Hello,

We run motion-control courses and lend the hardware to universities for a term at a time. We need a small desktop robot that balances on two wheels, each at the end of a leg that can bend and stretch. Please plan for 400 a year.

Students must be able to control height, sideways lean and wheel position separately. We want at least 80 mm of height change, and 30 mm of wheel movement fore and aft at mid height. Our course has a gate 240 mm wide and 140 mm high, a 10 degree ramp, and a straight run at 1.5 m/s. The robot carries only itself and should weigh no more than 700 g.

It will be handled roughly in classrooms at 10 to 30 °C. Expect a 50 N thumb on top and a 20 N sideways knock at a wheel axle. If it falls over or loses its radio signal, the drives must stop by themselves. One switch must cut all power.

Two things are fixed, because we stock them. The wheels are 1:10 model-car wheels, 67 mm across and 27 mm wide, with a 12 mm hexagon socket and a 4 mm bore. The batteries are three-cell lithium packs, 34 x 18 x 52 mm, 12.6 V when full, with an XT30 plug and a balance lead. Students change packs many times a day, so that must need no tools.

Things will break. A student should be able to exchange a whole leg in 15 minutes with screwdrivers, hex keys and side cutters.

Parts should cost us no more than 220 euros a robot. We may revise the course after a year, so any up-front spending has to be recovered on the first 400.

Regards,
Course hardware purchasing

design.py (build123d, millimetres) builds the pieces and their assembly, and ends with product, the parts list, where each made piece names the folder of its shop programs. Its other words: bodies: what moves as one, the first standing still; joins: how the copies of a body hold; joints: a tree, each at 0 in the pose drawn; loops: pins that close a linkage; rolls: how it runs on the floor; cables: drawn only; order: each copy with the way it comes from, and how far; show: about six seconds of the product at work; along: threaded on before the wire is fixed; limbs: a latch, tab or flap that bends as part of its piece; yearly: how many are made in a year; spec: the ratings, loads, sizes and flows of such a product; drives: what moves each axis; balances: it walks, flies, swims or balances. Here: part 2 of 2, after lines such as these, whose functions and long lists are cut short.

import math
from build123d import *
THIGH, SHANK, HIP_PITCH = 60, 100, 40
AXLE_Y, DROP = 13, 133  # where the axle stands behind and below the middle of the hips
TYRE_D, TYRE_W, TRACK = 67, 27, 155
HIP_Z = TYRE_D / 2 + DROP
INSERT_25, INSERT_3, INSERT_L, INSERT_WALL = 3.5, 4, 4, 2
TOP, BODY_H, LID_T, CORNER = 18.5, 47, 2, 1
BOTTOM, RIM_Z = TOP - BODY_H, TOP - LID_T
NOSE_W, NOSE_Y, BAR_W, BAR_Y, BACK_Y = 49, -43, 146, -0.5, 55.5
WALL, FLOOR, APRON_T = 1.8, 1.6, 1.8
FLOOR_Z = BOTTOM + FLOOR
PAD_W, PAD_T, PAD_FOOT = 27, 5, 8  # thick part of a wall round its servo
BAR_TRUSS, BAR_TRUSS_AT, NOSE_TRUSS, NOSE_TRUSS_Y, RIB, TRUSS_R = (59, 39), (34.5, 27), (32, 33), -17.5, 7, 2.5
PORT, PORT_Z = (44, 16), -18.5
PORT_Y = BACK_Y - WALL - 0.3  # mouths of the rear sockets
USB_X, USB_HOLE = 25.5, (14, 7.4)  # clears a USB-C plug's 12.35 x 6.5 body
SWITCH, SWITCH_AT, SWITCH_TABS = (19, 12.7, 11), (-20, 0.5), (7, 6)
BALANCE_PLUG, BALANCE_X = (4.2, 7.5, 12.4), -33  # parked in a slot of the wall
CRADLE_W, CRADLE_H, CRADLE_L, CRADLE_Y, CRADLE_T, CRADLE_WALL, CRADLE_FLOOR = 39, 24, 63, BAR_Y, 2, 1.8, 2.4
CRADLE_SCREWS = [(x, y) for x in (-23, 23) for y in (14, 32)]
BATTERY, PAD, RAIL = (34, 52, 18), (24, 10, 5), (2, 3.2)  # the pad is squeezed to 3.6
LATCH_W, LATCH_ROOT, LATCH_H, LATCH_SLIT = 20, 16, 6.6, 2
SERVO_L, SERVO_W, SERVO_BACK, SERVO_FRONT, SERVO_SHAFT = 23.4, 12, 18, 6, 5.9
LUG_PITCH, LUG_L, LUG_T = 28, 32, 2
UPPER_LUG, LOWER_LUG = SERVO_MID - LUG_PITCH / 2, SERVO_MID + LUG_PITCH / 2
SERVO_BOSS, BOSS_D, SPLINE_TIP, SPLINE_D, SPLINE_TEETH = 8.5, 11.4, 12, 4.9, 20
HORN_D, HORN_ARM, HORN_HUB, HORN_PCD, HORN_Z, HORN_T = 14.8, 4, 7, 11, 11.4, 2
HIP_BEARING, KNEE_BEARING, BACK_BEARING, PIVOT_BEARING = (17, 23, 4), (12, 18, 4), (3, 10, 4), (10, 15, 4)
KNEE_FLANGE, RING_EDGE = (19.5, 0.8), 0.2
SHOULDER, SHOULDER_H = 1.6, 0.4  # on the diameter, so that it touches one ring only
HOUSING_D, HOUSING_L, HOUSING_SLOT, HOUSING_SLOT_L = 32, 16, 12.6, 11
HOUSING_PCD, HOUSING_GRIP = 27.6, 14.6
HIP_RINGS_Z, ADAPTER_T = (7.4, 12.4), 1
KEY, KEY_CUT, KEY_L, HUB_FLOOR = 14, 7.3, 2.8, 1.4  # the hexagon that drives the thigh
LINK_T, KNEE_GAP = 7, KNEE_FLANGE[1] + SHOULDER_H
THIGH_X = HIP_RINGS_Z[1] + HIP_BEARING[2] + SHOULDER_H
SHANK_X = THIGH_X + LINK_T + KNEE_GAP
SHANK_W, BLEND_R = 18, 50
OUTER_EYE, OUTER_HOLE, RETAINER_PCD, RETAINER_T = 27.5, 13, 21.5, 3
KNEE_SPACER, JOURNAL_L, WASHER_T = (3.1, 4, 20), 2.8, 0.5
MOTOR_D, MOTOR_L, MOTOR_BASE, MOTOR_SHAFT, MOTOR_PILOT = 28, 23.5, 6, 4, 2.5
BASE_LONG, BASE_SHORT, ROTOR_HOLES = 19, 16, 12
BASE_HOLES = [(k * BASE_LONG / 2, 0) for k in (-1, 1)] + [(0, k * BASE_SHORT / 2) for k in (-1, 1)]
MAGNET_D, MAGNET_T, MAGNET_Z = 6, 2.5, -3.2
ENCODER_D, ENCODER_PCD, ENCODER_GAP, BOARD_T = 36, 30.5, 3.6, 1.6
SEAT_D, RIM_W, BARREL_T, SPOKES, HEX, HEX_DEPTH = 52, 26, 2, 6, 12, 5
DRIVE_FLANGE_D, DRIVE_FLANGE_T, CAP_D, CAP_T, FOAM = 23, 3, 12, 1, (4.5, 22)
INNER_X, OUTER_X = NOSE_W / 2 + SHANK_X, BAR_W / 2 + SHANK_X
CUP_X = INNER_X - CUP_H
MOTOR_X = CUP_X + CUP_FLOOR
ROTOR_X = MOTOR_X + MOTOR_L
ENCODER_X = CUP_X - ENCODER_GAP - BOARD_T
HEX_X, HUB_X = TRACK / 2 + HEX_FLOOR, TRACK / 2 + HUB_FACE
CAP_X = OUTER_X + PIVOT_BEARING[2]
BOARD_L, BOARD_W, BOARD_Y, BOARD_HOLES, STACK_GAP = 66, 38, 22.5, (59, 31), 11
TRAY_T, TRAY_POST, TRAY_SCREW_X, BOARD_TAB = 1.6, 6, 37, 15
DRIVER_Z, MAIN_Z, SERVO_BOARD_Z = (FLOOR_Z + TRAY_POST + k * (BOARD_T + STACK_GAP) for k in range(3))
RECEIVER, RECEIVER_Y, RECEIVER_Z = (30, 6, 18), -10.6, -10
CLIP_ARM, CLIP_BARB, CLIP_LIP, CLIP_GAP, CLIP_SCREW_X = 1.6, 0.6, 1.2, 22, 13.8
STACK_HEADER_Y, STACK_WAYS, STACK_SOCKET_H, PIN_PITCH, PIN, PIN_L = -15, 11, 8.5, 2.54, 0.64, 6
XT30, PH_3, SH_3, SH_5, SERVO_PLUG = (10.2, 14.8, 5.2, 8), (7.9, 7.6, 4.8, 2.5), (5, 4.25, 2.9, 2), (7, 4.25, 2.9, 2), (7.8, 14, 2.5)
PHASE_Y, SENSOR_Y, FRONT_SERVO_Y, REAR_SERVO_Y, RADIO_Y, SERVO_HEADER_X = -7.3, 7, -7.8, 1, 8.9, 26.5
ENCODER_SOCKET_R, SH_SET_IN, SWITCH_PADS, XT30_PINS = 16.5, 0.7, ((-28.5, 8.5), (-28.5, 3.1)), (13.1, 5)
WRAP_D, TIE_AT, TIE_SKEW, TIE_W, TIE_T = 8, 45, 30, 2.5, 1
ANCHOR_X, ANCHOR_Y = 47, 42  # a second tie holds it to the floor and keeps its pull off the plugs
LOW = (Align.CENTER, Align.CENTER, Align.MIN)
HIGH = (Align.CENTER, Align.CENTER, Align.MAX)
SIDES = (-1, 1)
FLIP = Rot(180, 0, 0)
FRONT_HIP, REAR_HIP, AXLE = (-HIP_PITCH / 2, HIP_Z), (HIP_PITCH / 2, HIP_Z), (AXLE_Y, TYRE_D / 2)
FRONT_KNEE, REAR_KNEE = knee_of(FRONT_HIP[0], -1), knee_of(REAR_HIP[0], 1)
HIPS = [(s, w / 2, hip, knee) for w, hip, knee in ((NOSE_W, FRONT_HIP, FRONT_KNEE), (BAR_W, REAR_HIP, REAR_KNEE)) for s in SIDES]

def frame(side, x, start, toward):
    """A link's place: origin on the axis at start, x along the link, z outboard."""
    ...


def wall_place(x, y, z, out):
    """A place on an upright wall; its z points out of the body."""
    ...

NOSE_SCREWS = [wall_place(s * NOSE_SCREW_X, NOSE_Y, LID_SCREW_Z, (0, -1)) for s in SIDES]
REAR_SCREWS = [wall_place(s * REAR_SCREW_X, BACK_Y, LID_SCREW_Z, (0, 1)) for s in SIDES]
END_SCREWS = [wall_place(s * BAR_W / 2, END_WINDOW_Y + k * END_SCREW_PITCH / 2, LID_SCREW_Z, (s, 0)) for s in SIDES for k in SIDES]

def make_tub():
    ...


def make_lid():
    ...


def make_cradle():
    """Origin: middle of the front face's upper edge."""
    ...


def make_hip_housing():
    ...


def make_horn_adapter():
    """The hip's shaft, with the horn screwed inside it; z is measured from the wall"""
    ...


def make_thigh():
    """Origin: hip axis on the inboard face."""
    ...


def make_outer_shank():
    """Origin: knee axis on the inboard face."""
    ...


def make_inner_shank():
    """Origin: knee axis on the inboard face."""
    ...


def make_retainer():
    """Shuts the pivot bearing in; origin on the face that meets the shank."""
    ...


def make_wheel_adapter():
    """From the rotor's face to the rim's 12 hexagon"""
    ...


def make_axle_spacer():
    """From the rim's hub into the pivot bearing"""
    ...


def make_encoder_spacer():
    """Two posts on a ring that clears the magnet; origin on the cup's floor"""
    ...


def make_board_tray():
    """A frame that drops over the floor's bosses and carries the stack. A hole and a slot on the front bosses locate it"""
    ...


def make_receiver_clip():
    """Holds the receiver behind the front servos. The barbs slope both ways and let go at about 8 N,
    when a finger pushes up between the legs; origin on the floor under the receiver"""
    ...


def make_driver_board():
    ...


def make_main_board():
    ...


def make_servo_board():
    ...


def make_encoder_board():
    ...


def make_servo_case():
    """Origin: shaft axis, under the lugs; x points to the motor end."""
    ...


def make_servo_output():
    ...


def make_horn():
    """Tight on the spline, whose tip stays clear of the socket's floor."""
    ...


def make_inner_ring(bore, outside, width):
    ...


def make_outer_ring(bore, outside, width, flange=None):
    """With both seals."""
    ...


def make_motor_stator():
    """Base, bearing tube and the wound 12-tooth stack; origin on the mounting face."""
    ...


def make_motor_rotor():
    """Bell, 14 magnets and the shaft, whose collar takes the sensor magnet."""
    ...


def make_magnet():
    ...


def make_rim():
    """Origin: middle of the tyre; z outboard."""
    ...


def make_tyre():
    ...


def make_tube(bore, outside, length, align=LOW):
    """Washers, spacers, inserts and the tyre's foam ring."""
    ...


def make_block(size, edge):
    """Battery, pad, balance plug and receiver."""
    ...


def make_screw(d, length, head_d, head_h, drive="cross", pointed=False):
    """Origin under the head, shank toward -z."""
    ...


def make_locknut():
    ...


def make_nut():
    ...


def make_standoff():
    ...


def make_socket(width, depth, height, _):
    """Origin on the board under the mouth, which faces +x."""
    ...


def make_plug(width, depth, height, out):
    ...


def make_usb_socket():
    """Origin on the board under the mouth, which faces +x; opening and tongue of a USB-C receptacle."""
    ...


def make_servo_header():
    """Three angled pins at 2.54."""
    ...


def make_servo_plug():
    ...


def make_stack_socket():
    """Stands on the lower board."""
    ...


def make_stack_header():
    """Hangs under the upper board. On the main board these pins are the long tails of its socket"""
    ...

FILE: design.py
def make_switch():
    """Origin on the wall's outer face; the body stands inside, along z."""
    length, width, height = SWITCH
    with BuildPart() as switch:
        Box(length, width, height, align=LOW)
        Box(21, 15, 2, align=HIGH)
        with BuildSketch(Plane.XZ):
            with BuildLine():
                Polyline((-8, -2), (8, -2), (8, -4.5), (0, -3.2), (-8, -3), close=True)
            make_face()
        extrude(amount=5, both=True)
        with BuildSketch(Plane.XZ):
            with BuildLine():
                Polyline((0, WALL), (length / 2 + 0.6, WALL), (length / 2, WALL + 5), (0, WALL + 5))
                mirror(about=Plane.YZ)
            make_face()
        extrude(amount=3, both=True)
        with Locations((0, 0, height)), GridLocations(SWITCH_TABS[0], 0, 2, 1):
            Box(0.8, 4.8, SWITCH_TABS[1], align=LOW)
    return switch.part


def tie_loop(grow):
    """Outline round the shank's section and the cable that lies on its inboard face."""
    skew = math.radians(TIE_SKEW)
    half = (SHANK_W / math.cos(skew) + TIE_W * math.tan(skew)) / 2
    with BuildSketch(mode=Mode.PRIVATE) as loop:
        with BuildLine():
            Polyline((half, LINK_T), (-half, LINK_T), (-half, -0.5), (-7, -WRAP_D - 0.6), (7, -WRAP_D - 0.6), (half, -0.5), close=True)
        make_face()
        fillet(loop.vertices().group_by(Axis.Y)[0], 4)
        if grow:
            offset(amount=grow)
    return loop.sketch


def make_cable_tie():
    with BuildPart() as tie:
        with BuildSketch(Plane.YZ):
            add(tie_loop(TIE_T))
            add(tie_loop(0), mode=Mode.SUBTRACT)
        extrude(amount=TIE_W / 2, both=True)
        with Locations((0, 6.5, LINK_T + 0.2)):
            Box(4.6, 4.4, 3.8, align=LOW)
            Box(TIE_W, TIE_T, 6.5, align=LOW)
    return tie.part


def make_anchor_tie():
    """Round the wrap and the floor's bridge; origin on the floor's underside."""
    top = FLOOR + WRAP_D
    with BuildPart() as tie:
        with BuildSketch(Plane.XZ):
            for grow, mode in ((TIE_T, Mode.ADD), (0, Mode.SUBTRACT)):
                with Locations((0, -grow)):
                    Rectangle(WRAP_D + 2 * grow, top - WRAP_D / 2 + grow, align=(Align.CENTER, Align.MIN), mode=mode)
                with Locations((0, top - WRAP_D / 2)):
                    Circle(WRAP_D / 2 + grow, mode=mode)
        extrude(amount=TIE_W / 2, both=True)
        with Locations((0, 0, top + 0.2)):
            Box(4.4, 4.6, 3.8, align=LOW)
    return tie.part


SEATS = [frame(s, wall, hip, (hip[0], 0)) for s, wall, hip, _ in HIPS]
THIGHS = [frame(s, wall, hip, knee) for s, wall, hip, knee in HIPS]
SHANKS = [frame(s, wall + SHANK_X, knee, AXLE) for s, wall, _, knee in HIPS]
INNERS = [frame(s, 0, AXLE, FRONT_KNEE) for s in SIDES]
OUTERS = [frame(s, 0, AXLE, REAR_KNEE) for s in SIDES]
BODY = Pos(0, 0, HIP_Z)
POSTS = [BODY * Pos(i * BOARD_HOLES[0] / 2, BOARD_Y + k * BOARD_HOLES[1] / 2) for i in SIDES for k in SIDES]


def up(z):
    return Pos(0, 0, z)


def at_edge(side, y, board_z, x=BOARD_L / 2):
    """A socket's place on a side edge of a board in the stack."""
    return BODY * Pos(side * x, BOARD_Y + y, board_z + BOARD_T) * Rot(0, 0, 90 - 90 * side)


POWER_PORT, USB_PORT = (BODY * Pos(x, PORT_Y, z + BOARD_T) * Rot(0, 0, 90) for x, z in ((0, DRIVER_Z), (USB_X, MAIN_Z)))
RADIO_PORT = at_edge(-1, RADIO_Y, SERVO_BOARD_Z, BOARD_L / 2 - SH_SET_IN)
SWITCH_PLACE = BODY * wall_place(SWITCH_AT[0], BACK_Y, SWITCH_AT[1], (0, -1))
PHASE_PORTS = [at_edge(s, PHASE_Y, DRIVER_Z) for s in SIDES]
SERVO_PORTS = [at_edge(s, y, SERVO_BOARD_Z, SERVO_HEADER_X) for y in (FRONT_SERVO_Y, REAR_SERVO_Y) for s in SIDES]
SENSOR_PORTS = [at_edge(s, SENSOR_Y, MAIN_Z, BOARD_L / 2 - SH_SET_IN) for s in SIDES]
SENSOR_PORTS += [p * up(ENCODER_X + BOARD_T) * Rot(0, 0, -90 * s * k) * Pos(ENCODER_SOCKET_R, 0) for k in (1, -1) for p, s in zip(INNERS, SIDES)]


def ring_of(pcd, count, start=0):
    return [Rot(0, 0, start + 360 * k / count) * Pos(pcd / 2, 0) for k in range(count)]


if __name__ == "__main__":
    housing, adapter, thigh, horn = make_hip_housing(), make_horn_adapter(), make_thigh(), make_horn()
    case, output, stator, rotor, magnet = make_servo_case(), make_servo_output(), make_motor_stator(), make_motor_rotor(), make_magnet()
    inner, outer, retainer, tie = make_inner_shank(), make_outer_shank(), make_retainer(), make_cable_tie()
    hexagon, spacer, posts, encoder = make_wheel_adapter(), make_axle_spacer(), make_encoder_spacer(), make_encoder_board()
    rim, tyre, foam = make_rim(), make_tyre(), make_tube(SEAT_D, SEAT_D + 2 * FOAM[0], FOAM[1])
    hip_in, knee_in, back_in, pivot_in = (make_inner_ring(*b) for b in (HIP_BEARING, KNEE_BEARING, BACK_BEARING, PIVOT_BEARING))
    hip_out, back_out, pivot_out = (make_outer_ring(*b) for b in (HIP_BEARING, BACK_BEARING, PIVOT_BEARING))
    knee_out, knee_spacer = make_outer_ring(*KNEE_BEARING, KNEE_FLANGE), make_tube(*KNEE_SPACER, HIGH)
    tap_6, tap_8, tap_20 = (make_screw(2, length, 3.8, 1.66, pointed=True) for length in (6, 8, 20))
    retainer_screw = make_screw(1.6, 8, 3, 1.33, pointed=True)
    m25_6, m25_8, m25_12 = (make_screw(2.5, length, 5, 2.1) for length in (6, 8, 12))
    m2_6, m2_8 = (make_screw(2, length, 4, 1.6) for length in (6, 8))
    m3_6, m3_8, m3_25 = (make_screw(3, length, 5.6, 2.4) for length in (6, 8, 25))
    button_6, knee_screw = (make_screw(3, length, 5.7, 1.65, "hex") for length in (6, 30))
    nut, locknut, standoff = make_nut(), make_locknut(), make_standoff()
    washer, cap = make_tube(3.2, 7, WASHER_T), make_tube(3.2, CAP_D, CAP_T)
    insert_3, insert_25 = (make_tube(d, hole, INSERT_L, HIGH) for d, hole in ((3, INSERT_3), (2.5, INSERT_25)))
    phase_socket, phase_plug, sensor_socket, sensor_plug = make_socket(*PH_3), make_plug(*PH_3), make_socket(*SH_5), make_plug(*SH_5)
    stack_socket, header, servo_header, servo_plug, anchor = make_stack_socket(), make_stack_header(), make_servo_header(), make_servo_plug(), make_anchor_tie()
    knee_ring, nut_face, hub_floor = -SHOULDER_H - KNEE_BEARING[2], LINK_T - KNEE_SPACER[2] - BACK_BEARING[2], THIGH_X + KEY_L + HUB_FLOOR
    pack = BODY * Pos(0, CRADLE_Y + CRADLE_T + BATTERY[1] / 2, BOTTOM)
    assembly = Compound(children=[
        BODY * make_tub(),  # Tub-1
        BODY * make_lid(),  # Lid-1
        BODY * Pos(0, CRADLE_Y, BOTTOM) * make_cradle(),  # Battery cradle-1
        pack * up(-BATTERY[2]) * make_block(BATTERY, 2),  # Battery-1
        BODY * Pos(0, CRADLE_Y + LATCH_ROOT / 2 + 1, BOTTOM + CRADLE_FLOOR - CRADLE_H) * make_block(PAD, 0.5),  # Battery pad-1
        BODY * Pos(BALANCE_X, BACK_Y + 1, PORT_Z - BALANCE_PLUG[2] / 2) * make_block(BALANCE_PLUG, 0.3),  # Balance plug-1
        BODY * Pos(0, BOARD_Y, FLOOR_Z) * make_board_tray(),  # Board tray-1
        BODY * Pos(0, BOARD_Y, DRIVER_Z) * make_driver_board(),  # Driver board-1
        BODY * Pos(0, BOARD_Y, MAIN_Z) * make_main_board(),  # Main board-1
        BODY * Pos(0, BOARD_Y, SERVO_BOARD_Z) * make_servo_board(),  # Servo board-1
        BODY * Pos(0, RECEIVER_Y, FLOOR_Z) * make_receiver_clip(),  # Receiver clip-1
        BODY * Pos(0, RECEIVER_Y, RECEIVER_Z) * make_block(RECEIVER, 0.3),  # Receiver-1
        SWITCH_PLACE * make_switch(),  # Power switch-1
        USB_PORT * make_usb_socket(),  # USB socket-1
        POWER_PORT * make_socket(*XT30),  # Battery socket-1
        POWER_PORT * make_plug(*XT30),  # Battery plug-1
        RADIO_PORT * make_socket(*SH_3),  # Receiver socket-1
        RADIO_PORT * make_plug(*SH_3),  # Receiver plug-1
        *[p * phase_socket for p in PHASE_PORTS],  # Motor socket
        *[p * phase_plug for p in PHASE_PORTS],  # Motor plug
        *[p * sensor_socket for p in SENSOR_PORTS],  # Encoder socket
        *[p * sensor_plug for p in SENSOR_PORTS[:4]],  # Encoder plug
        *[p * servo_header for p in SERVO_PORTS],  # Servo header
        *[p * servo_plug for p in SERVO_PORTS],  # Servo plug
        *[BODY * Pos(0, BOARD_Y + STACK_HEADER_Y, z + BOARD_T) * stack_socket for z in (DRIVER_Z, MAIN_Z)],  # Stack socket
        *[BODY * Pos(0, BOARD_Y + STACK_HEADER_Y, z) * header for z in (MAIN_Z, SERVO_BOARD_Z)],  # Stack header
        *[BODY * Pos(s * ANCHOR_X, ANCHOR_Y, BOTTOM) * anchor for s in SIDES],  # Anchor tie
        *[p * up(z + BOARD_T) * standoff for z in (DRIVER_Z, MAIN_Z) for p in POSTS],  # Standoff
        *[p * up(DRIVER_Z) * insert_25 for p in POSTS],  # Tray insert
        *[p * up(SERVO_BOARD_Z + BOARD_T) * m25_8 for p in POSTS],  # Stack screw
        *[BODY * Pos(s * TRAY_SCREW_X, BOARD_Y, BOTTOM) * FLIP * tap_8 for s in SIDES],  # Tray screw
        *[BODY * Pos(s * CLIP_SCREW_X, RECEIVER_Y, BOTTOM) * FLIP * tap_8 for s in SIDES],  # Clip screw
        *[BODY * p * up(-t) * insert_3 for t, places in ((APRON_T, NOSE_SCREWS), (WALL, REAR_SCREWS + END_SCREWS)) for p in places],  # Lid insert
        *[BODY * p * m3_8 for p in NOSE_SCREWS + REAR_SCREWS],  # Lid screw
        *[BODY * p * button_6 for p in END_SCREWS],  # End screw
        *[BODY * Pos(x, y, BOTTOM) * FLIP * insert_3 for x, y in CRADLE_SCREWS],  # Cradle insert
        *[BODY * Pos(x, y, BOTTOM - CRADLE_T) * FLIP * m3_6 for x, y in CRADLE_SCREWS],  # Cradle screw
        *[p * case for p in SEATS],  # Servo case
        *[p * Pos(LOWER_LUG, 0, LUG_T) * m2_8 for p in SEATS],  # Lug screw
        *[p * Pos(UPPER_LUG, 0, LUG_T) * m2_8 for p in SEATS],  # Lug bolt
        *[p * Pos(lug, 0, -PAD_T) * nut for lug in (UPPER_LUG, LOWER_LUG) for p in SEATS],  # Lug nut
        *[p * housing for p in SEATS],  # Hip housing
        *[p * up(HOUSING_GRIP) * q * tap_20 for p in SEATS for q in ring_of(HOUSING_PCD, 4, 45)],  # Housing screw
        *[p * up(z) * hip_out for p in SEATS for z in HIP_RINGS_Z],  # Hip bearing outer
        *[p * up(z) * hip_in for p in THIGHS for z in HIP_RINGS_Z],  # Hip bearing inner
        *[p * output for p in THIGHS],  # Servo output
        *[p * horn for p in THIGHS],  # Horn
        *[p * adapter for p in THIGHS],  # Horn adapter
        *[p * up(HORN_Z) * q * FLIP * tap_6 for p in THIGHS for q in ring_of(HORN_PCD, 4, 45)],  # Hub screw
        *[p * up(THIGH_X + KEY_L) * insert_3 for p in THIGHS],  # Thigh insert
        *[p * up(THIGH_X) * thigh for p in THIGHS],  # Thigh
        *[p * up(hub_floor) * washer for p in THIGHS],  # Thigh washer
        *[p * up(hub_floor + WASHER_T) * button_6 for p in THIGHS],  # Thigh screw
        *[p * up(knee_ring) * knee_out for p in SHANKS],  # Knee bearing outer
        *[p * up(knee_ring) * knee_in for p in SHANKS],  # Knee bearing inner
        *[p * up(nut_face) * back_out for p in SHANKS],  # Back bearing outer
        *[p * up(nut_face) * back_in for p in SHANKS],  # Back bearing inner
        *[p * inner for p in SHANKS[:2]],  # Inner shank
        *[p * outer for p in SHANKS[2:]],  # Outer shank
        *[p * up(LINK_T) * knee_screw for p in SHANKS],  # Knee screw
        *[p * up(LINK_T) * knee_spacer for p in SHANKS],  # Knee spacer
        *[p * up(nut_face) * FLIP * locknut for p in SHANKS],  # Knee nut
        *[p * Pos(TIE_AT, 0) * Rot(0, 0, -s * TIE_SKEW) * tie for p, s in zip(SHANKS, SIDES)],  # Cable tie
        *[p * up(MOTOR_X) * stator for p in INNERS],  # Motor stator
        *[p * Pos(x, y, CUP_X) * FLIP * m25_6 for p in INNERS for x, y in BASE_HOLES[2:]],  # Motor screw
        *[p * up(CUP_X) * posts for p in INNERS],  # Encoder spacer
        *[p * up(ENCODER_X) * encoder for p in INNERS],  # Encoder board
        *[p * Pos(x, y, ENCODER_X) * FLIP * m25_12 for p in INNERS for x, y in BASE_HOLES[:2]],  # Encoder screw
        *[p * up(MOTOR_X) * rotor for p in INNERS],  # Motor rotor
        *[p * up(MOTOR_X + MAGNET_Z) * magnet for p in INNERS],  # Sensor magnet
        *[p * up(ROTOR_X) * hexagon for p in INNERS],  # Wheel adapter
        *[p * Pos(i * ROTOR_HOLES / 2, k * ROTOR_HOLES / 2, ROTOR_X + DRIVE_FLANGE_T) * m2_6 for p in INNERS for i in SIDES for k in SIDES],  # Rotor screw
        *[p * up(HEX_X) * insert_3 for p in INNERS],  # Axle insert
        *[p * up(TRACK / 2) * rim for p in INNERS],  # Rim
        *[Pos(s * TRACK / 2, *AXLE) * Rot(0, 90, 0) * tyre for s in SIDES],  # Tyre
        *[p * up(TRACK / 2 - FOAM[1] / 2) * foam for p in INNERS],  # Tyre foam
        *[p * up(HUB_X) * spacer for p in INNERS],  # Axle spacer
        *[p * up(CAP_X) * cap for p in INNERS],  # Axle washer
        *[p * up(CAP_X + CAP_T) * m3_25 for p in INNERS],  # Axle screw
        *[p * up(OUTER_X) * pivot_in for p in OUTERS],  # Pivot bearing inner
        *[p * up(OUTER_X) * pivot_out for p in OUTERS],  # Pivot bearing outer
        *[p * up(OUTER_X) * retainer for p in OUTERS],  # Bearing retainer
        *[p * up(OUTER_X - RETAINER_T) * q * FLIP * retainer_screw for p in OUTERS for q in ring_of(RETAINER_PCD, 6)],  # Retainer screw
    ])


def printed(folder, material="PLA"):
    return {"folder": folder, "material": material, "finish": "white plastic"}


def board(folder):
    return {"folder": folder, "material": "FR4", "finish": "black plastic"}


def bought(name, finish, material, grams, **more):
    return {"bought": name, "finish": finish, "material": material, "grams": grams, **more}


def tapped(d, pitch, x, y, start, end, male=False):
    return {"male": male, "d": d, "pitch": pitch, "from": [x, y, start], "to": [x, y, end]}


SERVO = "digital metal-gear micro servo 23 x 12, 6 to 7.4 V, 0.4 N m at 6 V, 180 deg"
MOTOR = "brushless gimbal motor 2208, 12N14P, 80 rpm/V, 16 ohm, 12 V"
WHEEL = "1:10 touring car wheel 67 x 27 with 12 hexagon"
BEARINGS = {"Hip": ("6703-2RS", HIP_BEARING, 2, "blackened steel"), "Knee": ("F6701-2RS flanged", KNEE_BEARING, 1.5, "blackened steel"),
            "Back": ("623-ZZ", BACK_BEARING, 0.8, "steel"), "Pivot": ("6700-2RS", PIVOT_BEARING, 0.7, "blackened steel")}
PIECES = {
    "Tub": printed("tub"), "Lid": printed("lid"), "Battery cradle": printed("cradle"), "Board tray": printed("board_tray"),
    "Receiver clip": printed("receiver_clip"), "Hip housing": printed("hip_housing"), "Horn adapter": printed("horn_adapter"),
    "Thigh": printed("thigh"), "Inner shank": printed("inner_shank", "PETG"), "Outer shank": printed("outer_shank"),
    "Bearing retainer": printed("retainer"), "Wheel adapter": printed("wheel_adapter", "PETG"), "Axle spacer": printed("axle_spacer"),
    "Encoder spacer": printed("encoder_spacer", "PETG"),
    "Driver board": board("driver_board"), "Main board": board("main_board"), "Servo board": board("servo_board"), "Encoder board": board("encoder_board"),
    "Servo case": bought(SERVO, "black plastic", "PA6", 18),
    "Servo output": bought(SERVO, "brass", "brass", 1.5, threads=[tapped(2.5, 0.45, 0, 0, SPLINE_TIP, SPLINE_TIP - 5.5)]),
    "Horn": bought("nylon servo cross horn 15, 20 teeth, four holes at 11", "black plastic", "PA6", 0.3),
    "Motor stator": bought(MOTOR, "black paint", "aluminium", 22, threads=[tapped(2.5, 0.45, x, y, 0, MOTOR_BASE - 0.5) for x, y in BASE_HOLES]),
    "Motor rotor": bought(MOTOR, "black paint", "steel", 18, threads=[tapped(2, 0.4, i * ROTOR_HOLES / 2, k * ROTOR_HOLES / 2, MOTOR_L, MOTOR_L - 3.5) for i in SIDES for k in SIDES]),
    "Sensor magnet": {"bought": "MAGNET 6x2.5"},  # polarised across its diameter
    "Rim": bought(WHEEL, "black plastic", "PA6", 9), "Tyre": bought(WHEEL, "black rubber", "rubber", 16), "Tyre foam": bought(WHEEL, "grey foam", "foam", 1),
    **{f"{place} bearing {ring}": bought("ball bearing {} {} x {} x {}".format(number, *size), finish, "steel", grams)
       for place, (number, size, grams, seals) in BEARINGS.items() for ring, finish in (("inner", "steel"), ("outer", seals))},
    "Knee spacer": bought("steel spacer tube 4 x 3.1 x 20", "zinc steel", "steel", 0.8),
    "Battery": bought("LiPo battery 3S 11.1 V 650 mAh 25C with protection board, thermistor, XT30 lead and balance lead", "#1d3f9c plastic", "PVC", 55),
    "Battery pad": bought("self-adhesive foam pad 24 x 10 x 5", "black foam", "foam", 0.1),
    "Balance plug": bought("JST XH 4-way plug, 3 A", "white plastic", "PA6", 0.3), "USB socket": bought("USB-C receptacle, 16 pins", "steel", "steel", 0.7),
    "Receiver": bought("2.4 GHz radio receiver, PPM, 4 to 6.5 V 30 mA", "black plastic", "ABS", 4),
    "Power switch": bought("snap-in rocker switch KCD1 21 x 15, 12 V 16 A", "black plastic", "PA6", 3),
    "Battery socket": bought("XT30PW angled socket, 15 A", "#f0c419 plastic", "PA6", 1.2), "Battery plug": bought("XT30U plug, 15 A", "#f0c419 plastic", "PA6", 1),
    "Motor socket": bought("JST PH 3-way angled socket, 2 A", "#efe6cf plastic", "PA6", 0.25), "Motor plug": bought("JST PH 3-way plug, 2 A", "white plastic", "PA6", 0.15),
    "Encoder socket": bought("JST SH 5-way angled socket, 1 A", "#efe6cf plastic", "PA6", 0.1), "Encoder plug": bought("JST SH 5-way plug, 1 A", "white plastic", "PA6", 0.05),
    "Receiver socket": bought("JST SH 3-way angled socket, 1 A", "#efe6cf plastic", "PA6", 0.1), "Receiver plug": bought("JST SH 3-way plug, 1 A", "white plastic", "PA6", 0.05),
    "Servo header": bought("angled pin header 1 x 3, 2.54, 3 A", "black plastic", "PA6", 0.2), "Servo plug": bought("JR servo plug 3-way, 3 A", "black plastic", "PA6", 0.4),
    "Stack socket": bought("pin socket 2 x 11, 2.54, 3 A a pin", "black plastic", "PA6", 1.2), "Stack header": bought("pin header 2 x 11, 2.54, 3 A a pin", "black plastic", "PA6", 0.9),
    **{name: bought("cable tie 2.5 x 100", "white plastic", "PA6", 0.2) for name in ("Cable tie", "Anchor tie")},
    "Standoff": bought("nylon hex standoff M2.5 x 11 + 6, male-female", "black plastic", "PA6", 0.25, threads=[tapped(2.5, 0.45, 0, 0, 0, -6, True), tapped(2.5, 0.45, 0, 0, STACK_GAP, STACK_GAP - 7)]),
    "Axle washer": bought("nylon washer 3.2 x 12 x 1", "white plastic", "PA6", 0.1),
    # Thigh, motor, encoder, rotor and axle screws have a nylon locking patch, which the standard's name leaves out
    # Torques: knee nuts 0.5 N m, on steel all the way; other M3 0.25; M2.5 0.15; M2 and tapping screws 0.1; retainer screws 0.06
    **{name: {"bought": size} for name, size in {
        "Tray insert": "INSERT M2.5x4", **dict.fromkeys(("Lid insert", "Cradle insert", "Axle insert", "Thigh insert"), "INSERT M3x4"),
        "Tray screw": "TAPPING 2x8", "Clip screw": "TAPPING 2x8", "Retainer screw": "TAPPING 1.6x8", "Hub screw": "TAPPING 2x6", "Housing screw": "TAPPING 2x20",
        "Rotor screw": "ISO7045 M2x6", "Lug screw": "ISO7045 M2x8", "Lug bolt": "ISO7045 M2x8", "Stack screw": "ISO7045 M2.5x8", "Motor screw": "ISO7045 M2.5x6",
        "Lid screw": "ISO7045 M3x8", "Cradle screw": "ISO7045 M3x6", "Axle screw": "ISO7045 M3x25", "Lug nut": "ISO4032 M2", "Knee nut": "ISO10511 M3"}.items()},
    "Knee screw": {"bought": "ISO7380 M3x30", "finish": "zinc steel"},
    "Thigh washer": {"bought": "ISO7089 M3", "finish": "blackened steel"},
    **{name: {"bought": "ISO7380 M3x6", "finish": "blackened steel"} for name in ("Thigh screw", "End screw")},
    "Encoder screw": {"bought": "ISO7045 M2.5x12", "finish": "blackened steel"},
}


def copies(name, *numbers):
    return [f"{name}-{n}" for n in numbers]


def own(name, n, each):
    """The copies of a piece that belong to hip or leg n, when each has so many."""
    return copies(name, *range((n - 1) * each + 1, n * each + 1))


def put(names, way=None, travel=20):
    return {"put": names, "from": list(way), "travel": travel} if way else {"put": names}


def group(name, *steps):
    return {"group": name, "steps": list(steps)}


UP, DOWN, ALL_4 = (0, 0, 1), (0, 0, -1), (1, 2, 3, 4)
LEGS = [(1, -1, "right"), (2, 1, "left")]  # number, side and the robot's own name for it
HIP_RANGE = (-10, 100)  # the controller's limits, down from level: the middle of the servo's 180 degrees, with 35 to spare at each end

# The controller also keeps each axle 66 or more under the hips, and between 75 and 159 from the front hip and 65 and 159 from the rear one.
# That leaves the tyre 4 under the tub, and the knees, which have no stop or range of their own, between 48 (front) or 39 (rear) and 170 degrees.
# Switched off, the body sinks onto its tyres before a thigh meets a tie. The outer pivot closes the loop.
BODIES, JOINTS, LOOPS, DRIVES = {"body": ["Tub-1"]}, [], [], []
for n, side, leg in LEGS:
    for m, end, shank, way in ((n, "front", "inner", 1), (n + 2, "rear", "outer", -1)):
        _, wall, hip, knee = HIPS[m - 1]
        slope = math.degrees(math.atan2(hip[1] - knee[1], abs(knee[0] - hip[0])))
        BODIES[f"{leg} {end} thigh"] = [f"{name}-{m}" for name in ("Thigh", "Thigh insert", "Thigh washer", "Thigh screw", "Horn adapter", "Horn", "Servo output", "Knee bearing outer", "Back bearing outer")]
        BODIES[f"{leg} {end} thigh"] += own("Hip bearing inner", m, 2) + own("Hub screw", m, 4)
        BODIES[f"{leg} {shank} shank"] = [f"{shank.title()} shank-{n}"] + [f"{name}-{m}" for name in ("Knee bearing inner", "Back bearing inner", "Knee screw", "Knee spacer", "Knee nut")]
        JOINTS += [{"name": f"{leg} {end} hip", "type": "hinge", "on": "body", "moves": f"{leg} {end} thigh", "at": [side * (wall + HOUSING_L - 2), *hip], "axis": [way, 0, 0], "range": [round(a - slope, 1) for a in HIP_RANGE]},
                   {"name": f"{leg} {end} knee", "type": "hinge", "on": f"{leg} {end} thigh", "moves": f"{leg} {shank} shank", "at": [side * (wall + SHANK_X - 2), *knee], "axis": [way, 0, 0]}]
        DRIVES.append({"joint": f"{leg} {end} hip", "by": [f"Servo case-{m}", f"Servo output-{m}"], "rated": 0.15, "peak": 0.4, "speed": 600})
    BODIES[f"{leg} inner shank"] += [f"{name}-{n}" for name in ("Motor stator", "Encoder spacer", "Encoder board", "Cable tie")] + own("Motor screw", n, 2) + own("Encoder screw", n, 2) + copies("Encoder socket", n + 2, n + 4) + copies("Encoder plug", n + 2)
    BODIES[f"{leg} outer shank"] += [f"Pivot bearing outer-{n}", f"Bearing retainer-{n}"] + own("Retainer screw", n, 6)
    BODIES[f"{leg} wheel"] = [f"{name}-{n}" for name in ("Rim", "Tyre", "Tyre foam", "Motor rotor", "Sensor magnet", "Wheel adapter", "Axle insert", "Axle spacer", "Axle washer", "Axle screw", "Pivot bearing inner")] + own("Rotor screw", n, 4)
    JOINTS.append({"name": f"{leg} wheel", "type": "hinge", "on": f"{leg} inner shank", "moves": f"{leg} wheel", "at": [side * (MOTOR_X + MOTOR_L / 2), *AXLE], "axis": [1, 0, 0]})
    LOOPS.append({"between": [f"{leg} outer shank", f"{leg} wheel"], "at": [side * (OUTER_X + PIVOT_BEARING[2] / 2), *AXLE], "axis": [1, 0, 0]})
    DRIVES.append({"joint": f"{leg} wheel", "by": [f"Motor stator-{n}", f"Motor rotor-{n}"], "rated": 0.04, "peak": 0.09, "speed": 5760})

# An encoder board has two sockets, so that it serves either leg; the one that faces up and back is used.
SOCKETS = {"Driver board-1": ["Battery socket-1", *copies("Motor socket", 1, 2), "Stack socket-1"], "Main board-1": [*copies("Encoder socket", 1, 2), "USB socket-1", "Stack socket-2"],
           "Servo board-1": ["Receiver socket-1", *copies("Servo header", *ALL_4)], "Encoder board-1": copies("Encoder socket", 3, 5), "Encoder board-2": copies("Encoder socket", 4, 6)}
HEADERS = {"Main board-1": "Stack header-1", "Servo board-1": "Stack header-2"}

JOINS = [["Power switch-1", "Tub-1", "snap"], ["Receiver-1", "Receiver clip-1", "snap"], ["Battery pad-1", "Battery cradle-1", "glue"],
         ["Battery plug-1", "Battery socket-1", "press"], ["Receiver plug-1", "Receiver socket-1", "press"], ["Balance plug-1", "Tub-1", "press"],
         *[[f"Lid insert-{n}", "Tub-1" if n < 3 else "Lid-1", "press"] for n in range(1, 9)],
         *[[header, pcb, "solder"] for pcb, header in HEADERS.items()], *[[f"Anchor tie-{n}", "Tub-1", "tie"] for n in (1, 2)],
         *[[socket, pcb, "solder"] for pcb, sockets in SOCKETS.items() for socket in sockets]]
for m in ALL_4:
    JOINS += [[f"{a}-{m}", b, "press"] for a, b in (
        ("Cradle insert", "Tub-1"), ("Tray insert", "Board tray-1"), ("Servo plug", f"Servo header-{m}"), ("Encoder plug", f"Encoder socket-{m}"),
        ("Thigh insert", f"Horn adapter-{m}"), ("Horn", f"Servo output-{m}"), ("Knee bearing outer", f"Thigh-{m}"), ("Back bearing outer", f"Thigh-{m}"),
        ("Knee bearing inner", f"Inner shank-{m}" if m < 3 else f"Outer shank-{m - 2}"))]
    JOINS += [[ring, f"{host}-{m}", "press"] for name, host in (("inner", "Horn adapter"), ("outer", "Hip housing")) for ring in own(f"Hip bearing {name}", m, 2)]
for n in (1, 2):
    JOINS += [[f"{a}-{n}", f"{b}-{n}", how] for a, b, how in (
        ("Axle insert", "Wheel adapter", "press"), ("Pivot bearing outer", "Outer shank", "press"), ("Pivot bearing inner", "Axle spacer", "press"), ("Stack header", "Stack socket", "press"),
        ("Motor plug", "Motor socket", "press"), ("Sensor magnet", "Motor rotor", "glue"), ("Cable tie", "Inner shank", "tie"))]


def bearing(place, n):
    return [f"{place} bearing outer-{n}", f"{place} bearing inner-{n}"]


FRONT, REAR = (0, -1, 0), (0, 1, 0)
ORDER = [put(["Tub-1"]), put(copies("Lid insert", 1, 2), FRONT), put(copies("Cradle insert", *ALL_4), DOWN)]
# The upper lug's nut shuts the notch for the servo's lead, so it goes in after the servo.
for m, (side, *_) in enumerate(HIPS, 1):
    out, pocket = (side, 0, 0), [[-3 * side, 0, 0], [0, 0, 45]]
    ORDER += [{"put": [f"Lug nut-{m + 4}"], "path": pocket}, put([f"Servo case-{m}", f"Servo output-{m}"], out, 30),
              {"put": [f"Lug nut-{m}"], "path": pocket}, put([f"Lug screw-{m}", f"Lug bolt-{m}"], out)]
ORDER += [
    put(["Receiver clip-1"], UP, 50), put(copies("Clip screw", 1, 2), DOWN), put(["Receiver-1"], UP, 35),
    *[group(pcb[:-2] + pcb[-1], put([pcb]), put(sockets, UP if pcb[0] != "E" else (2 * int(pcb[-1]) - 3, 0, 0)), *([put([HEADERS[pcb]], DOWN)] if pcb in HEADERS else []))
      for pcb, sockets in SOCKETS.items()],
    group("stack", put(["Board tray-1"]), put(copies("Tray insert", *ALL_4), UP), put(["@Driver board1"], UP), put(own("Standoff", 1, 4), UP), put(["@Main board1"], UP),
          put(own("Standoff", 2, 4), UP), put(["@Servo board1"], UP), put(copies("Stack screw", *ALL_4), UP)),
    put(["@stack"], UP, 50), put(copies("Tray screw", 1, 2), DOWN), put(["Power switch-1"], REAR, 25),
    *[put(copies("Servo plug", n, n + 2), (side, 0, 0), 8) for n, side, _ in LEGS], {"put": ["Receiver plug-1"], "path": [[-4, 0, 0], [0, 0, 20]]},
    group("cradle", put(["Battery cradle-1"]), put(["Battery pad-1"], UP, 30), put(["Battery-1"], UP, 25)), put(["@cradle"], DOWN), put(copies("Cradle screw", *ALL_4), DOWN, 30),
    put(["Battery plug-1", "Balance plug-1"], REAR, 15)]
# A hip is built on the bench, where each ring is pressed on its own face and a tube backs the inner ones. With the servo switched on at mid travel,
# it goes on the spline with the key's cut corner at the lower housing screw on the knee's side, 45 degrees down; the firmware trims the last half tooth.
# The spline centres the housing while its screws are tightened.
for m, (side, *_) in enumerate(HIPS, 1):
    out, inward = (side, 0, 0), (-side, 0, 0)
    ORDER += [
        group(f"hip shaft {m}", put([f"Horn adapter-{m}"]), put([f"Thigh insert-{m}"], out), put([f"Horn-{m}"], inward), put(own("Hub screw", m, 4), inward)),
        group(f"hip {m}", put([f"Hip housing-{m}"]), put(bearing("Hip", 2 * m - 1), inward), put([f"@hip shaft {m}"], inward, 25), put(bearing("Hip", 2 * m), out)),
        put([f"@hip {m}"], out), put(own("Housing screw", m, 4), out, 25)]
# A leg is built on the bench too; a knee's journal goes in with about 110 N, under a quarter of its bearing's static rating.
# The thighs go on their keys one at a time, in plain view. A leg comes off whole: two thigh screws, two plugs and the anchor tie.
for n, side, leg in LEGS:
    out, inward = (side, 0, 0), (-side, 0, 0)
    knees = [[put([f"Knee spacer-{m}"], out, 25), put([f"Knee screw-{m}"], out, 35), put([f"Knee nut-{m}"], inward, 10)] for m in (n, n + 2)]
    ORDER += [
        *[group(f"thigh {m}", put([f"Thigh-{m}"]), put(bearing("Knee", m), out), put(bearing("Back", m), inward)) for m in (n, n + 2)],
        group(f"motor {n}", put([f"Motor stator-{n}", f"Motor rotor-{n}"]), put([f"Sensor magnet-{n}"], inward)),
        group(f"adapter {n}", put([f"Wheel adapter-{n}"]), put([f"Axle insert-{n}"], out)),
        group(f"inner shank {n}", put([f"Inner shank-{n}"]), put([f"@motor {n}"], out), put(own("Motor screw", n, 2), inward), put([f"Encoder spacer-{n}"], inward), put([f"@Encoder board{n}"], inward),
              put(own("Encoder screw", n, 2), inward), put([f"@adapter {n}"], out), put(own("Rotor screw", n, 4), out), put([f"Encoder plug-{n + 2}"], SENSOR_PORTS[n + 1].x_axis.direction, 10)),
        group(f"outer shank {n}", put([f"Outer shank-{n}"]), put(bearing("Pivot", n), inward), put([f"Bearing retainer-{n}"], inward),
              put(own("Retainer screw", n, 6), inward), put([f"Axle spacer-{n}"], inward)),
        group(f"front half {n}", put([f"@thigh {n}"]), put([f"@inner shank {n}"], out), *knees[0], put([f"Rim-{n}", f"Tyre-{n}", f"Tyre foam-{n}"], out, 30)),
        group(f"rear half {n}", put([f"@thigh {n + 2}"]), put([f"@outer shank {n}"], out), *knees[1]),
        *[step for half, m in (("front", n), ("rear", n + 2)) for step in (put([f"@{half} half {n}"], out), put([f"Thigh washer-{m}"], out, 10), put([f"Thigh screw-{m}"], out))],
        put([f"Axle washer-{n}"], out), put([f"Axle screw-{n}"], out, 30),
        {"put": [f"Motor plug-{n}", f"Encoder plug-{n}"], "path": [[14 * side, 0, 0], [0, 0, 45]]}, {"put": [f"Cable tie-{n}", f"Anchor tie-{n}"], "in_place": "tied"}]
# Switch, USB socket and both of the battery's plugs are worked from behind with the lid on; boards and receiver are reached with the lid off.
ORDER += [group("lid", put(["Lid-1"]), put(copies("Lid insert", 3, 4), REAR), *[put(own("Lid insert", n + 2, 2), (side, 0, 0)) for n, side, _ in LEGS]),
          put(["@lid"], UP, 50), put(copies("Lid screw", 1, 2), FRONT), put(copies("Lid screw", 3, 4), REAR), *[put(own("End screw", n, 2), (side, 0, 0), 10) for n, side, _ in LEGS]]


def stance(drop, ahead=0, legs=("right", "left")):
    """Hip angles that put the axle so far under the hips and ahead of where it is drawn."""
    move = {}
    for end, (y, _), knee, way in (("front", FRONT_HIP, FRONT_KNEE, -1), ("rear", REAR_HIP, REAR_KNEE, 1)):
        span = math.hypot(AXLE_Y - ahead - y, drop)
        down = math.atan2(drop, way * (AXLE_Y - ahead - y)) - math.acos((THIGH**2 + span**2 - SHANK**2) / (2 * THIGH * span))
        move |= {f"{leg} {end} hip": round(math.degrees(down - math.atan2(HIP_Z - knee[1], abs(knee[0] - y))), 1) for leg in legs}
    return move


def cable(d, finish, way, first, last, shift=(0, 0, 0)):
    """way: (body, point) with heights from the hip line; first and last: the directions at its ends."""
    points = [Vector(p) + Vector(shift) + Vector(0, 0, HIP_Z) for _, p in way]
    inner = [(b - a).normalized() + (c - b).normalized() for a, b, c in zip(points, points[1:], points[2:])]
    headings = [Vector(first), *inner, Vector(last)]
    return {"d": d, "finish": finish, "through": [[body, [round(v, 2) for v in p], [round(v, 3) for v in h.normalized()]] for (body, _), p, h in zip(way, points, headings)]}


def on(body, side, *points):
    return [(body, (side * x, y, z)) for x, y, z in points]


def spot(place, *local):
    return (place * Pos(*local)).position - Vector(0, 0, HIP_Z)


def tail(port, size):
    """Where the wires leave a plug."""
    return spot(port, size[3], 0, size[2] / 2)


# Rails
#   VBAT  11.1 V (12.6 full), 7 A fuse: battery, XT30, fuse on the driver board and rocker switch in the rear wall, then the stack header. The switch cuts every drive.
#         The pack slides out of its cradle and is charged on a balance charger, by its XT30 and its XH lead. The USB socket only programs, through an ESD array.
#   6 V   5 A, TPS565208 on the servo board: four servos (0.8 A each at stall).
#   5 V   0.1 A, 78L05 on the servo board: the receiver.
#   3.3 V 2 A, AP63203 on the main board: both processors and both encoders; an AMS1117 on the servo board feeds its own chips.
#   DRIVE_ON enables both bridges and the 6 V converter, and is pulled low. It drops on a fall, on radio loss, at low voltage and in a watchdog reset.
# Loads
#   Wheel motors (0.9 A peak each): a DRV8313 of 2.5 A peak each on the driver board, three phase wires in the leg's wrap. The motor processor reads
#   each bridge's shunt and encoder, holds a motor's loss to 2 W over any 10 s (about 30 C of rise), and drops DRIVE_ON after 2 s of stall.
#   Wheel encoders: SSI inputs of the motor processor, a five-way lead in the leg's wrap, drawn as one strand
#   Hip servos: PCA9685 pulses and 6 V, a three-wire lead each. Receiver: PPM to the main processor, a three-wire lead.
#   Inertial sensor: on the servo board, I2C through the stack header. There is no brake and no fan.
# Brown is ground and lies toward pin 1: forward on the right-hand servo headers, rearward on the left-hand ones and on the receiver's socket.
SERVO_WIRES = (("#5a3418 plastic", -1.2), ("#d01c1c plastic", 0), ("#f08a18 plastic", 1.2))
PACK_END = CRADLE_Y + CRADLE_T + BATTERY[1]
CABLES = []
for finish, k in (("#b8202a plastic", -1), ("black rubber", 1)):
    way = on("body", 1, (-13, PACK_END, -41 - 1.2 * k), (-21, 68 - k, -43 - k), (-36, 71 - k, -41 - k), (-44 - k, 72, -31), (-34, 74 + k, -20 + k), (-10, 73 + 1.5 * k, -17))
    CABLES.append(cable(2, finish, way + [("body", tail(POWER_PORT, XT30) + Vector(k * XT30_PINS[1] / 2, 0, 0))], REAR, FRONT))
for finish, k in (("black rubber", -1.5), ("white plastic", -0.5), ("white plastic", 0.5), ("#b8202a plastic", 1.5)):
    plug = (BALANCE_X, BACK_Y + 1 + BALANCE_PLUG[1] / 2, PORT_Z + 2.5 * k)
    CABLES.append(cable(1, finish, on("body", 1, (-13, PACK_END, -34 + 1.1 * k), (-19, 66, -33 + 1.2 * k), (-30, 67, -24 + 1.8 * k), plug), REAR, FRONT))
for (x, y), k in zip(SWITCH_PADS, SIDES):
    # The loop behind the stack lets the switch be soldered outside the wall
    tab = spot(SWITCH_PLACE, k * SWITCH_TABS[0] / 2, -2.4, SWITCH[2] + 1.2)
    way = on("body", 1, (x, BOARD_Y + y, DRIVER_Z + BOARD_T), (-24.8, BOARD_Y + y + 5, -13 + k), (-24.5, 41, -16 + k), (-31, 47 + k, -21), (-38, 47 + k, -16), (-34, 45 + k, -10), (tab.X - 4, 43.5, -8.5 - k))
    CABLES.append(cable(1.6, "#b8202a plastic", way + [("body", tab)], UP, UP))
for finish, k in SERVO_WIRES:
    for m, (side, wall, (y, _), _) in enumerate(HIPS):
        start, end = (wall - SERVO_BACK + 2, y, SERVO_SHAFT), spot(SERVO_PORTS[m], SERVO_PLUG[1], 0, SERVO_PLUG[2] / 2)
        bends = [(4, y + 6, 11.5), (3, -2, 11), (16, 8, 11.5), (38, 5.5, 12), (46.5, 9.5, 9.5)] if y < 0 else [(53, 21, 11.5)]
        CABLES.append(cable(1.1, finish, on("body", side, start, *bends) + [("body", end)], UP, (-side, 0, 0), (-0.5 * side * k, -side * k, 0)))
    top = (-10, RECEIVER_Y, RECEIVER_Z + RECEIVER[2])
    CABLES.append(cable(0.9, finish, on("body", 1, top, (-10.5, -6.5, 11.5), (-10, 2, 11), (-9, 14, 10.5), (-10, 30, 12.5), (-31, 38, 12.5), (-41, 36, 10.5), tail(RADIO_PORT, SH_3)), UP, (1, 0, 0), (-0.7 * k, -0.7 * k, 0)))
for n, side, leg in LEGS:
    shank_body, inner_place = f"{leg} inner shank", INNERS[n - 1]

    def on_shank(*points):
        """Points along the shank, off its centre line toward the upper edge, and outboard of its inboard face."""
        return [(shank_body, spot(SHANKS[n - 1], along, side * across, out)) for along, across, out in points]

    # The wrap arches through the window and hangs in one bow, outboard of the thigh and then inboard of the shank, on radii of three diameters or more.
    # Arch and bow are the slack for the stretched leg. The bow swings with the thigh, which nudges it toward the tie in the deepest crouch.
    wrapped = (on("body", side, (ANCHOR_X, ANCHOR_Y + 2, FLOOR_Z + WRAP_D / 2), (47.5, 36.5, -22), (53, 0.5, -8.5))
               + on(f"{leg} front thigh", side, (56, -18, -15), (56, -28, -32))
               + on_shank((31.5, 8, -5), (TIE_AT + 1.5, 2.5, -WRAP_D / 2 - 0.5), (58, 2.5, -4.5), (76.5, 10, -6.5)))
    CABLES.append(cable(WRAP_D, "black plastic", wrapped, FRONT, wrapped[-1][1] - wrapped[-2][1]))
    for finish, k in (("#b8202a plastic", -1), ("black rubber", 0), ("white plastic", 1)):
        way = [("body", tail(PHASE_PORTS[n - 1], PH_3)), *on("body", side, (39.5, 17.5, -16), (37.5, 32, -12), (41, 46.5, -19.5), (44, 47, -22)), *wrapped,
               *on_shank((79.5, 8.5, -6), (81, 2.5, -2.5), (82.5, 1, -2)), (shank_body, spot(inner_place, MOTOR_D / 2, 0, MOTOR_X + 2.7))]
        CABLES.append(cable(1, finish, way, (side, 0, 0), -inner_place.x_axis.direction, (0, 1.1 * k, 0.6 * k)))
    way = [("body", tail(SENSOR_PORTS[n - 1], SH_5)), *on("body", side, (41.5, 34, -6.5), (45, 47.5, -9.5), (46.5, 50, -17.5)), *wrapped,
           *on_shank((83.5, 16.5, -7), (90, 25, -9), (96.5, 24.5, -9.5)), (shank_body, tail(SENSOR_PORTS[n + 1], SH_5))]
    CABLES.append(cable(1.6, "#c9b43a plastic", way, (side, 0, 0), -SENSOR_PORTS[n + 1].x_axis.direction))

product = {
    "name": "Wheeled biped research robot",
    "yearly": 400,
    "pieces": PIECES, "bodies": BODIES, "joins": JOINS, "joints": JOINTS, "loops": LOOPS, "drives": DRIVES, "cables": CABLES, "order": ORDER,
    "balances": True,
    "limbs": [{"name": "battery latch", "of": "Battery cradle-1", "box": [[-LATCH_W / 2 - 1, LATCH_ROOT + 1, -CRADLE_H - 1], [LATCH_W / 2 + 1, CRADLE_L + 1, CRADLE_FLOOR + LATCH_H - CRADLE_H + 1]],
               "at": [0, CRADLE_Y + LATCH_ROOT + 1, HIP_Z + BOTTOM - CRADLE_H + CRADLE_FLOOR / 2], "axis": [-1, 0, 0], "range": [0, 6]}],
    "rolls": {"along": [0, -1, 0], "wheels": [[f"{leg} wheel", f"Tyre-{n}"] for n, _, leg in LEGS]},
    "show": [{"move": {**stance(68), "roll": 60}, "seconds": 1.4}, {"move": {**stance(158, AXLE_Y), "roll": 140}, "seconds": 1.4},
             {"move": {**stance(95, legs=["left"]), **stance(140, legs=["right"]), "roll": 180}, "seconds": 1}, {"move": {**stance(115, 45), "roll": 120}, "seconds": 1},
             {"move": {**stance(DROP), "roll": 0}, "seconds": 1.4}],
    # No payload is rated. The loads are the drives' peaks, a thumb on the lid and a sideways knock on a wheel's axle.
    "spec": {"size": [210, None, None], "grams": 540, "volts": 12.6, "loads": [
        *[{"joint": drive["joint"], "newton_metres": drive["peak"]} for drive in DRIVES],
        {"on": "Lid-1", "newtons": 50, "way": [0, 0, -1], "at": [*BAR_TRUSS_AT, HIP_Z + TOP]},
        {"on": "Outer shank-2", "newtons": 20, "way": [-1, 0, 0], "at": [OUTER_X + LINK_T, AXLE[0], AXLE[1] - 10]}]},
}
